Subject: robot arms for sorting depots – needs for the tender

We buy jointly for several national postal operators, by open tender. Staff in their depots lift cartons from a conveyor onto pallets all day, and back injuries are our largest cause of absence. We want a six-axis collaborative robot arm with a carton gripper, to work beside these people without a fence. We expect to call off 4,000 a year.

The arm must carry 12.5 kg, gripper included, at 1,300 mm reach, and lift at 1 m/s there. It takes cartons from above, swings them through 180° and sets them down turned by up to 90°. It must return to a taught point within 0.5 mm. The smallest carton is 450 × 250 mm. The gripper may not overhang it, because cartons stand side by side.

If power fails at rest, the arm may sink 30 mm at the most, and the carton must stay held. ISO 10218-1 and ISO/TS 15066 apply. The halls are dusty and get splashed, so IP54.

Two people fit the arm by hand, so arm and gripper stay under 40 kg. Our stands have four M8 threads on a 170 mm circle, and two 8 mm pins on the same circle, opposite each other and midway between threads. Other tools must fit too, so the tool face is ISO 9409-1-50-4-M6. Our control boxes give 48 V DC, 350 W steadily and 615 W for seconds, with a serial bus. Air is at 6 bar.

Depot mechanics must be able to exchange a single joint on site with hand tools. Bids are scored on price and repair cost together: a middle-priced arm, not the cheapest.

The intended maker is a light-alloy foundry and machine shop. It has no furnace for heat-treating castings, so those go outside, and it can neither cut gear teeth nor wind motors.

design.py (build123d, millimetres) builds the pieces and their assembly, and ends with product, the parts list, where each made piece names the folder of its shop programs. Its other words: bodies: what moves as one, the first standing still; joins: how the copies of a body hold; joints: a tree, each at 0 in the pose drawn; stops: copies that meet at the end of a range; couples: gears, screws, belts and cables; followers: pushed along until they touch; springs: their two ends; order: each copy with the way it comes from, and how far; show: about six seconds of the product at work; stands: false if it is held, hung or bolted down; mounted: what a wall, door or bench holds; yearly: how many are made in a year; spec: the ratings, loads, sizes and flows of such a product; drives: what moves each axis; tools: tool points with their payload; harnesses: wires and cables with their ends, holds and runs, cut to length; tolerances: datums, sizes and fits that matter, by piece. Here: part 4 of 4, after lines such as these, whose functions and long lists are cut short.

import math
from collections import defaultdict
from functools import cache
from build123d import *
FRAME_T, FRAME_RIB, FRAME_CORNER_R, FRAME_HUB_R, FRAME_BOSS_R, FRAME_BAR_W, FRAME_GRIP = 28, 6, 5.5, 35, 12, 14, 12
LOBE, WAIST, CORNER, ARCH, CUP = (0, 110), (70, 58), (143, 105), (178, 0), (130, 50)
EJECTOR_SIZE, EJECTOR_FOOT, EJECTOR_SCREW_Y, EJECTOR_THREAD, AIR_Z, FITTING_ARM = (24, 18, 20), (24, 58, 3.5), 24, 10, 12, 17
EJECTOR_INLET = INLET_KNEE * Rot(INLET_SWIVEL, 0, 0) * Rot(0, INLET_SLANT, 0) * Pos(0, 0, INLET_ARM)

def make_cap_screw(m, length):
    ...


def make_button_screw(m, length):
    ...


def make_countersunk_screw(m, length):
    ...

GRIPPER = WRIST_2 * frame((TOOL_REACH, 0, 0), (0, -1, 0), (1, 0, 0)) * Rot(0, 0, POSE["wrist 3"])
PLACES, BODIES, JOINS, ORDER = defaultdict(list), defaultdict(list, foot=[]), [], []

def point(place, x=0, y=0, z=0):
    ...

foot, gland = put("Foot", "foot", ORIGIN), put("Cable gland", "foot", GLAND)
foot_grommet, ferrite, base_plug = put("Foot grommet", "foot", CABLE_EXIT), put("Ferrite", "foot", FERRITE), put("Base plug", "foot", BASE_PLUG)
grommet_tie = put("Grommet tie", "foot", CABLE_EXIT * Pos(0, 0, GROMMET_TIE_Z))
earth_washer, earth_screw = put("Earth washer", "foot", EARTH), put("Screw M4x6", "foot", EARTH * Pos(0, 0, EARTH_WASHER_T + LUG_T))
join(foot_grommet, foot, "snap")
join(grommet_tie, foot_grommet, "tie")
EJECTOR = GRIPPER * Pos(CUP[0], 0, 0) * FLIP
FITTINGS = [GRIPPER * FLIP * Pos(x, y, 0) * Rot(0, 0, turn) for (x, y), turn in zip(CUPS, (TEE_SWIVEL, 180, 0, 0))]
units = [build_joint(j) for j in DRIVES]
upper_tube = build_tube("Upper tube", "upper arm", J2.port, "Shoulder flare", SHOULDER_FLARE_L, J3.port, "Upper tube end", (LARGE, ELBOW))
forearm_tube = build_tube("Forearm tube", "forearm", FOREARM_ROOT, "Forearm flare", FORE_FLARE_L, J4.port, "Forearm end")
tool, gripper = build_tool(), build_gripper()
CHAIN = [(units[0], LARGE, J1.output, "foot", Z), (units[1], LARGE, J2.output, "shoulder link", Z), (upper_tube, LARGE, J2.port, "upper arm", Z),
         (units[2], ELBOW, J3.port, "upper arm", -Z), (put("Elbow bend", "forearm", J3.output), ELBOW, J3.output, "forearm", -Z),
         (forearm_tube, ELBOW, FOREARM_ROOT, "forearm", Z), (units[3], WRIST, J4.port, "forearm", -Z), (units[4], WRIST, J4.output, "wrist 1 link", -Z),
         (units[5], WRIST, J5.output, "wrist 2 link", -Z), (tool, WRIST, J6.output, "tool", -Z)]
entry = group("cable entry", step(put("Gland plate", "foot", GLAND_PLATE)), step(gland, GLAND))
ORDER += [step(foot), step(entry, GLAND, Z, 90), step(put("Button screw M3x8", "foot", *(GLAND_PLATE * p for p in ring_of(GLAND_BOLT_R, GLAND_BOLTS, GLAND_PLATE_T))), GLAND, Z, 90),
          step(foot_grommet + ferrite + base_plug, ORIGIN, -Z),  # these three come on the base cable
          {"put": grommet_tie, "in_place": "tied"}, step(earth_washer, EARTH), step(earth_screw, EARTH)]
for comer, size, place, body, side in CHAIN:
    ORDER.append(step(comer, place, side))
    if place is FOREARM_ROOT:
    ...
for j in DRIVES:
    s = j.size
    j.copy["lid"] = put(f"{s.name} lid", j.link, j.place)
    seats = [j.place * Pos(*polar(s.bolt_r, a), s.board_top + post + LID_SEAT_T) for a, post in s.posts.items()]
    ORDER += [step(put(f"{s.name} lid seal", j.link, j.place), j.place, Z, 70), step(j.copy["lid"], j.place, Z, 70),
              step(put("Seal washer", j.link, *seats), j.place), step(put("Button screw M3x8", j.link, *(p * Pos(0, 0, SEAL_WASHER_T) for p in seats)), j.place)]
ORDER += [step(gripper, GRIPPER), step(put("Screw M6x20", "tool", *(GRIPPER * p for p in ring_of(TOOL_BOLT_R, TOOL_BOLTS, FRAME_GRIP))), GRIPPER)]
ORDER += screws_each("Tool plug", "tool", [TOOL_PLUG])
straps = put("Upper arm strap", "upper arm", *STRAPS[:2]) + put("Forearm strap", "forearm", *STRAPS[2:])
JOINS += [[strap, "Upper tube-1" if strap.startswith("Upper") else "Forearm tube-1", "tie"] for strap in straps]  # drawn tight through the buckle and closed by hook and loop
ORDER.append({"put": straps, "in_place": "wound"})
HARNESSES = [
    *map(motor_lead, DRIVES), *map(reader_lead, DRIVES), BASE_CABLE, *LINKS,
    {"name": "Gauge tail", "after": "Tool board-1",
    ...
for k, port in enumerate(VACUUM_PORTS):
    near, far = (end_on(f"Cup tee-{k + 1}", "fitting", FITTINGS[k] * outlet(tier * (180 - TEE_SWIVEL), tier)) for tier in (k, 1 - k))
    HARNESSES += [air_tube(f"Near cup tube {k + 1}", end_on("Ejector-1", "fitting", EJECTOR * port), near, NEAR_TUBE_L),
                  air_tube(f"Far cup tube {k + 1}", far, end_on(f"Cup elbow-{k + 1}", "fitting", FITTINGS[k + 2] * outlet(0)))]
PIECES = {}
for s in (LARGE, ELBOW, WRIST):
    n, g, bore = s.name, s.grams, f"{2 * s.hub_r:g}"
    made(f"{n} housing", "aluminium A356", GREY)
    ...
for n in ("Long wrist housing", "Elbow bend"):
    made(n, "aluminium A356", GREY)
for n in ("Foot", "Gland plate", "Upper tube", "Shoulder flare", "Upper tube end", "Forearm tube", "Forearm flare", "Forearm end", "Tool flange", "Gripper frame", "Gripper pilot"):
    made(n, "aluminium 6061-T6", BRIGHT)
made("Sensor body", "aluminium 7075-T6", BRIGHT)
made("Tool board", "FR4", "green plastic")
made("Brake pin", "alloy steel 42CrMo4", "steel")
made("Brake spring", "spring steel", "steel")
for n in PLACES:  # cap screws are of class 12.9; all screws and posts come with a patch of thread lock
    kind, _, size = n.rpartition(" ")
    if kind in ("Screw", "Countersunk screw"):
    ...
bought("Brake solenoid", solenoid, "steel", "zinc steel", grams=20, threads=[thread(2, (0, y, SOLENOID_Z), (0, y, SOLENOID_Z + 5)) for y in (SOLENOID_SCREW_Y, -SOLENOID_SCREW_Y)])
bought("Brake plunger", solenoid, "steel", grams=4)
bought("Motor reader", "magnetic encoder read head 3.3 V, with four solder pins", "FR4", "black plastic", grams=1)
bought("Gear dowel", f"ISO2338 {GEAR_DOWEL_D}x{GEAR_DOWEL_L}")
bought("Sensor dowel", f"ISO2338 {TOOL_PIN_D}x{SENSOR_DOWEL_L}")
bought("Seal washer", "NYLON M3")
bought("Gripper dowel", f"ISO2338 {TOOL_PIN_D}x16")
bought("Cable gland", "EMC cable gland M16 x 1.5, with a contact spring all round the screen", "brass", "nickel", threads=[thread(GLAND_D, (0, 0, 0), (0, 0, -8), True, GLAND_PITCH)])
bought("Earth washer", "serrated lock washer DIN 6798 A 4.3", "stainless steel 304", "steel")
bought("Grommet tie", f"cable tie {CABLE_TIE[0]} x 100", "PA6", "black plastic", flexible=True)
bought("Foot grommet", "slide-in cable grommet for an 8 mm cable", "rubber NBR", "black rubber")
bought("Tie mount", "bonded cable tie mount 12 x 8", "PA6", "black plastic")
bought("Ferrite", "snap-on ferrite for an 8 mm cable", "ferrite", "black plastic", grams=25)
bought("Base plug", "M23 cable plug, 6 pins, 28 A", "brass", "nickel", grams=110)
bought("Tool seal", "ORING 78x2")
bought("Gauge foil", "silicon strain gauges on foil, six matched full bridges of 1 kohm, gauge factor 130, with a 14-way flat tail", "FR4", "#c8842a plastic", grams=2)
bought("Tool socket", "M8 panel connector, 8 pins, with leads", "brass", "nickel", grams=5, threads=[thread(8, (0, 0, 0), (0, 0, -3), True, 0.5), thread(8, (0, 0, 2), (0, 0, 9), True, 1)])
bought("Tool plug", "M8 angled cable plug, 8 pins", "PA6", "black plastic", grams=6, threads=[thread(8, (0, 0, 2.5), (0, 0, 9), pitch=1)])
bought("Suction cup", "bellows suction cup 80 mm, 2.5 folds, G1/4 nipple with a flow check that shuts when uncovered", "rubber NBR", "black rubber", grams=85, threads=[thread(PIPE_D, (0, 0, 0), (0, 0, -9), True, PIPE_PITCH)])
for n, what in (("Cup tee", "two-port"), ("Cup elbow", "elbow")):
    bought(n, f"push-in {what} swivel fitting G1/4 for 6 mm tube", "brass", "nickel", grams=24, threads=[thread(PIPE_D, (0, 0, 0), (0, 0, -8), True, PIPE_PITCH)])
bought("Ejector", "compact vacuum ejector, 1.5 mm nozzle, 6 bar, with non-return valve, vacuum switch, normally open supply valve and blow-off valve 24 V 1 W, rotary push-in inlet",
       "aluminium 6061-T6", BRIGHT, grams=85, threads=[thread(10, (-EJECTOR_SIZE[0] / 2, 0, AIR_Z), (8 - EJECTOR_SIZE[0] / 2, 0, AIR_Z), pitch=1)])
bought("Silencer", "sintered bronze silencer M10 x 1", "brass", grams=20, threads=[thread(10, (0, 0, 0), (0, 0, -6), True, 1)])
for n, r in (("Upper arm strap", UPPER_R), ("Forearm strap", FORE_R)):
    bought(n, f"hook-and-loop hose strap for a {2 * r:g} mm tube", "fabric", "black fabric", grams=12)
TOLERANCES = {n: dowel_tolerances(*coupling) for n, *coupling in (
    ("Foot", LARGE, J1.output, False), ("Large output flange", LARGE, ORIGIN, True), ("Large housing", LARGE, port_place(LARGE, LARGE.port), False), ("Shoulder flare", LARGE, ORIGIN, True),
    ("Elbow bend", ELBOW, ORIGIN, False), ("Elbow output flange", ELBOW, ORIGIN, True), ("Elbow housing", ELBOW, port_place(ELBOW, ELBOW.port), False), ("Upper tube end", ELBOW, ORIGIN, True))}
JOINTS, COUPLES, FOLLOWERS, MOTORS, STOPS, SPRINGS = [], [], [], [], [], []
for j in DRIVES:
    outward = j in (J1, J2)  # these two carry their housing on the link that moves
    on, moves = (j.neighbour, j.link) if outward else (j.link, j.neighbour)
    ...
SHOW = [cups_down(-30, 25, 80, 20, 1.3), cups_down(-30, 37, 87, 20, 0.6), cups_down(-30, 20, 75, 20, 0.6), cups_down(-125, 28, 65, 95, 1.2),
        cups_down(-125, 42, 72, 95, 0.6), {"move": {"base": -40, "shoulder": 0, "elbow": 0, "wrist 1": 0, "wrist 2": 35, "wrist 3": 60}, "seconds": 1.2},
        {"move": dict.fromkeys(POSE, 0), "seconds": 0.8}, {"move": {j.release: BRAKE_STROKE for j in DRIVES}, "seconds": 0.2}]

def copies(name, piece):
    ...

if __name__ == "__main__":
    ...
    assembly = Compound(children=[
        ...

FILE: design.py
        *copies("Screw M4x20", make_cap_screw(4, 20)),  # Screw M4x20
        *copies("Screw M4x30", make_cap_screw(4, 30)),  # Screw M4x30
        *copies("Screw M5x16", make_cap_screw(5, 16)),  # Screw M5x16
        *copies("Screw M5x20", make_cap_screw(5, 20)),  # Screw M5x20
        *copies("Screw M5x25", make_cap_screw(5, 25)),  # Screw M5x25
        *copies("Screw M5x35", make_cap_screw(5, 35)),  # Screw M5x35
        *copies("Screw M6x20", make_cap_screw(6, 20)),  # Screw M6x20
        *copies("Button screw M3x8", make_button_screw(3, 8)),  # Button screw M3x8
        *copies("Countersunk screw M4x12", make_countersunk_screw(4, 12)),  # Countersunk screw M4x12
        *copies("Countersunk screw M3x10", make_countersunk_screw(3, 10)),  # Countersunk screw M3x10
        *copies("Countersunk screw M3x16", make_countersunk_screw(3, 16)),  # Countersunk screw M3x16
    ])

product = {
    "name": "Six-axis collaborative robot arm, 1300 mm, 12.5 kg, with carton gripper",
    "yearly": 4000,
    "pieces": PIECES, "bodies": dict(BODIES), "joins": JOINS,
    "joints": JOINTS, "couples": COUPLES, "followers": FOLLOWERS, "drives": MOTORS, "stops": STOPS, "springs": SPRINGS,
    "tools": [{"on": "Tool flange-1", "at": point(GRIPPER), "payload_kg": 12.5}],
    "harnesses": HARNESSES, "tolerances": TOLERANCES,
    "order": ORDER, "show": SHOW,
    "stands": False, "mounted": foot,
    # the arm's 33.5 kg, and an estimated 2.3 kg of gripper, hose and straps
    "spec": {"grams": 35800, "volts": 48, "watts": 350, "ip": 54, "mates": [["Foot-1", "PCD 170"], ["Tool flange-1", "PCD 50"]],
             "loads": [{"on": "Tool flange-1", "newtons": 123, "way": [0, 0, -1], "at": point(GRIPPER)}],
             "flows": [{"of": "air", "bar": 6, "in": point(EJECTOR * EJECTOR_INLET, z=-2), "out": point(EJECTOR, -20, 0, AIR_Z), "bore": 3},
                       {"of": "air", "bar": 0.8, "in": point(GRIPPER, *CUP, FRAME_T + 5), "out": point(FITTINGS[1], FITTING_ARM - 2, 0, AIR_Z), "bore": 3}]},
}
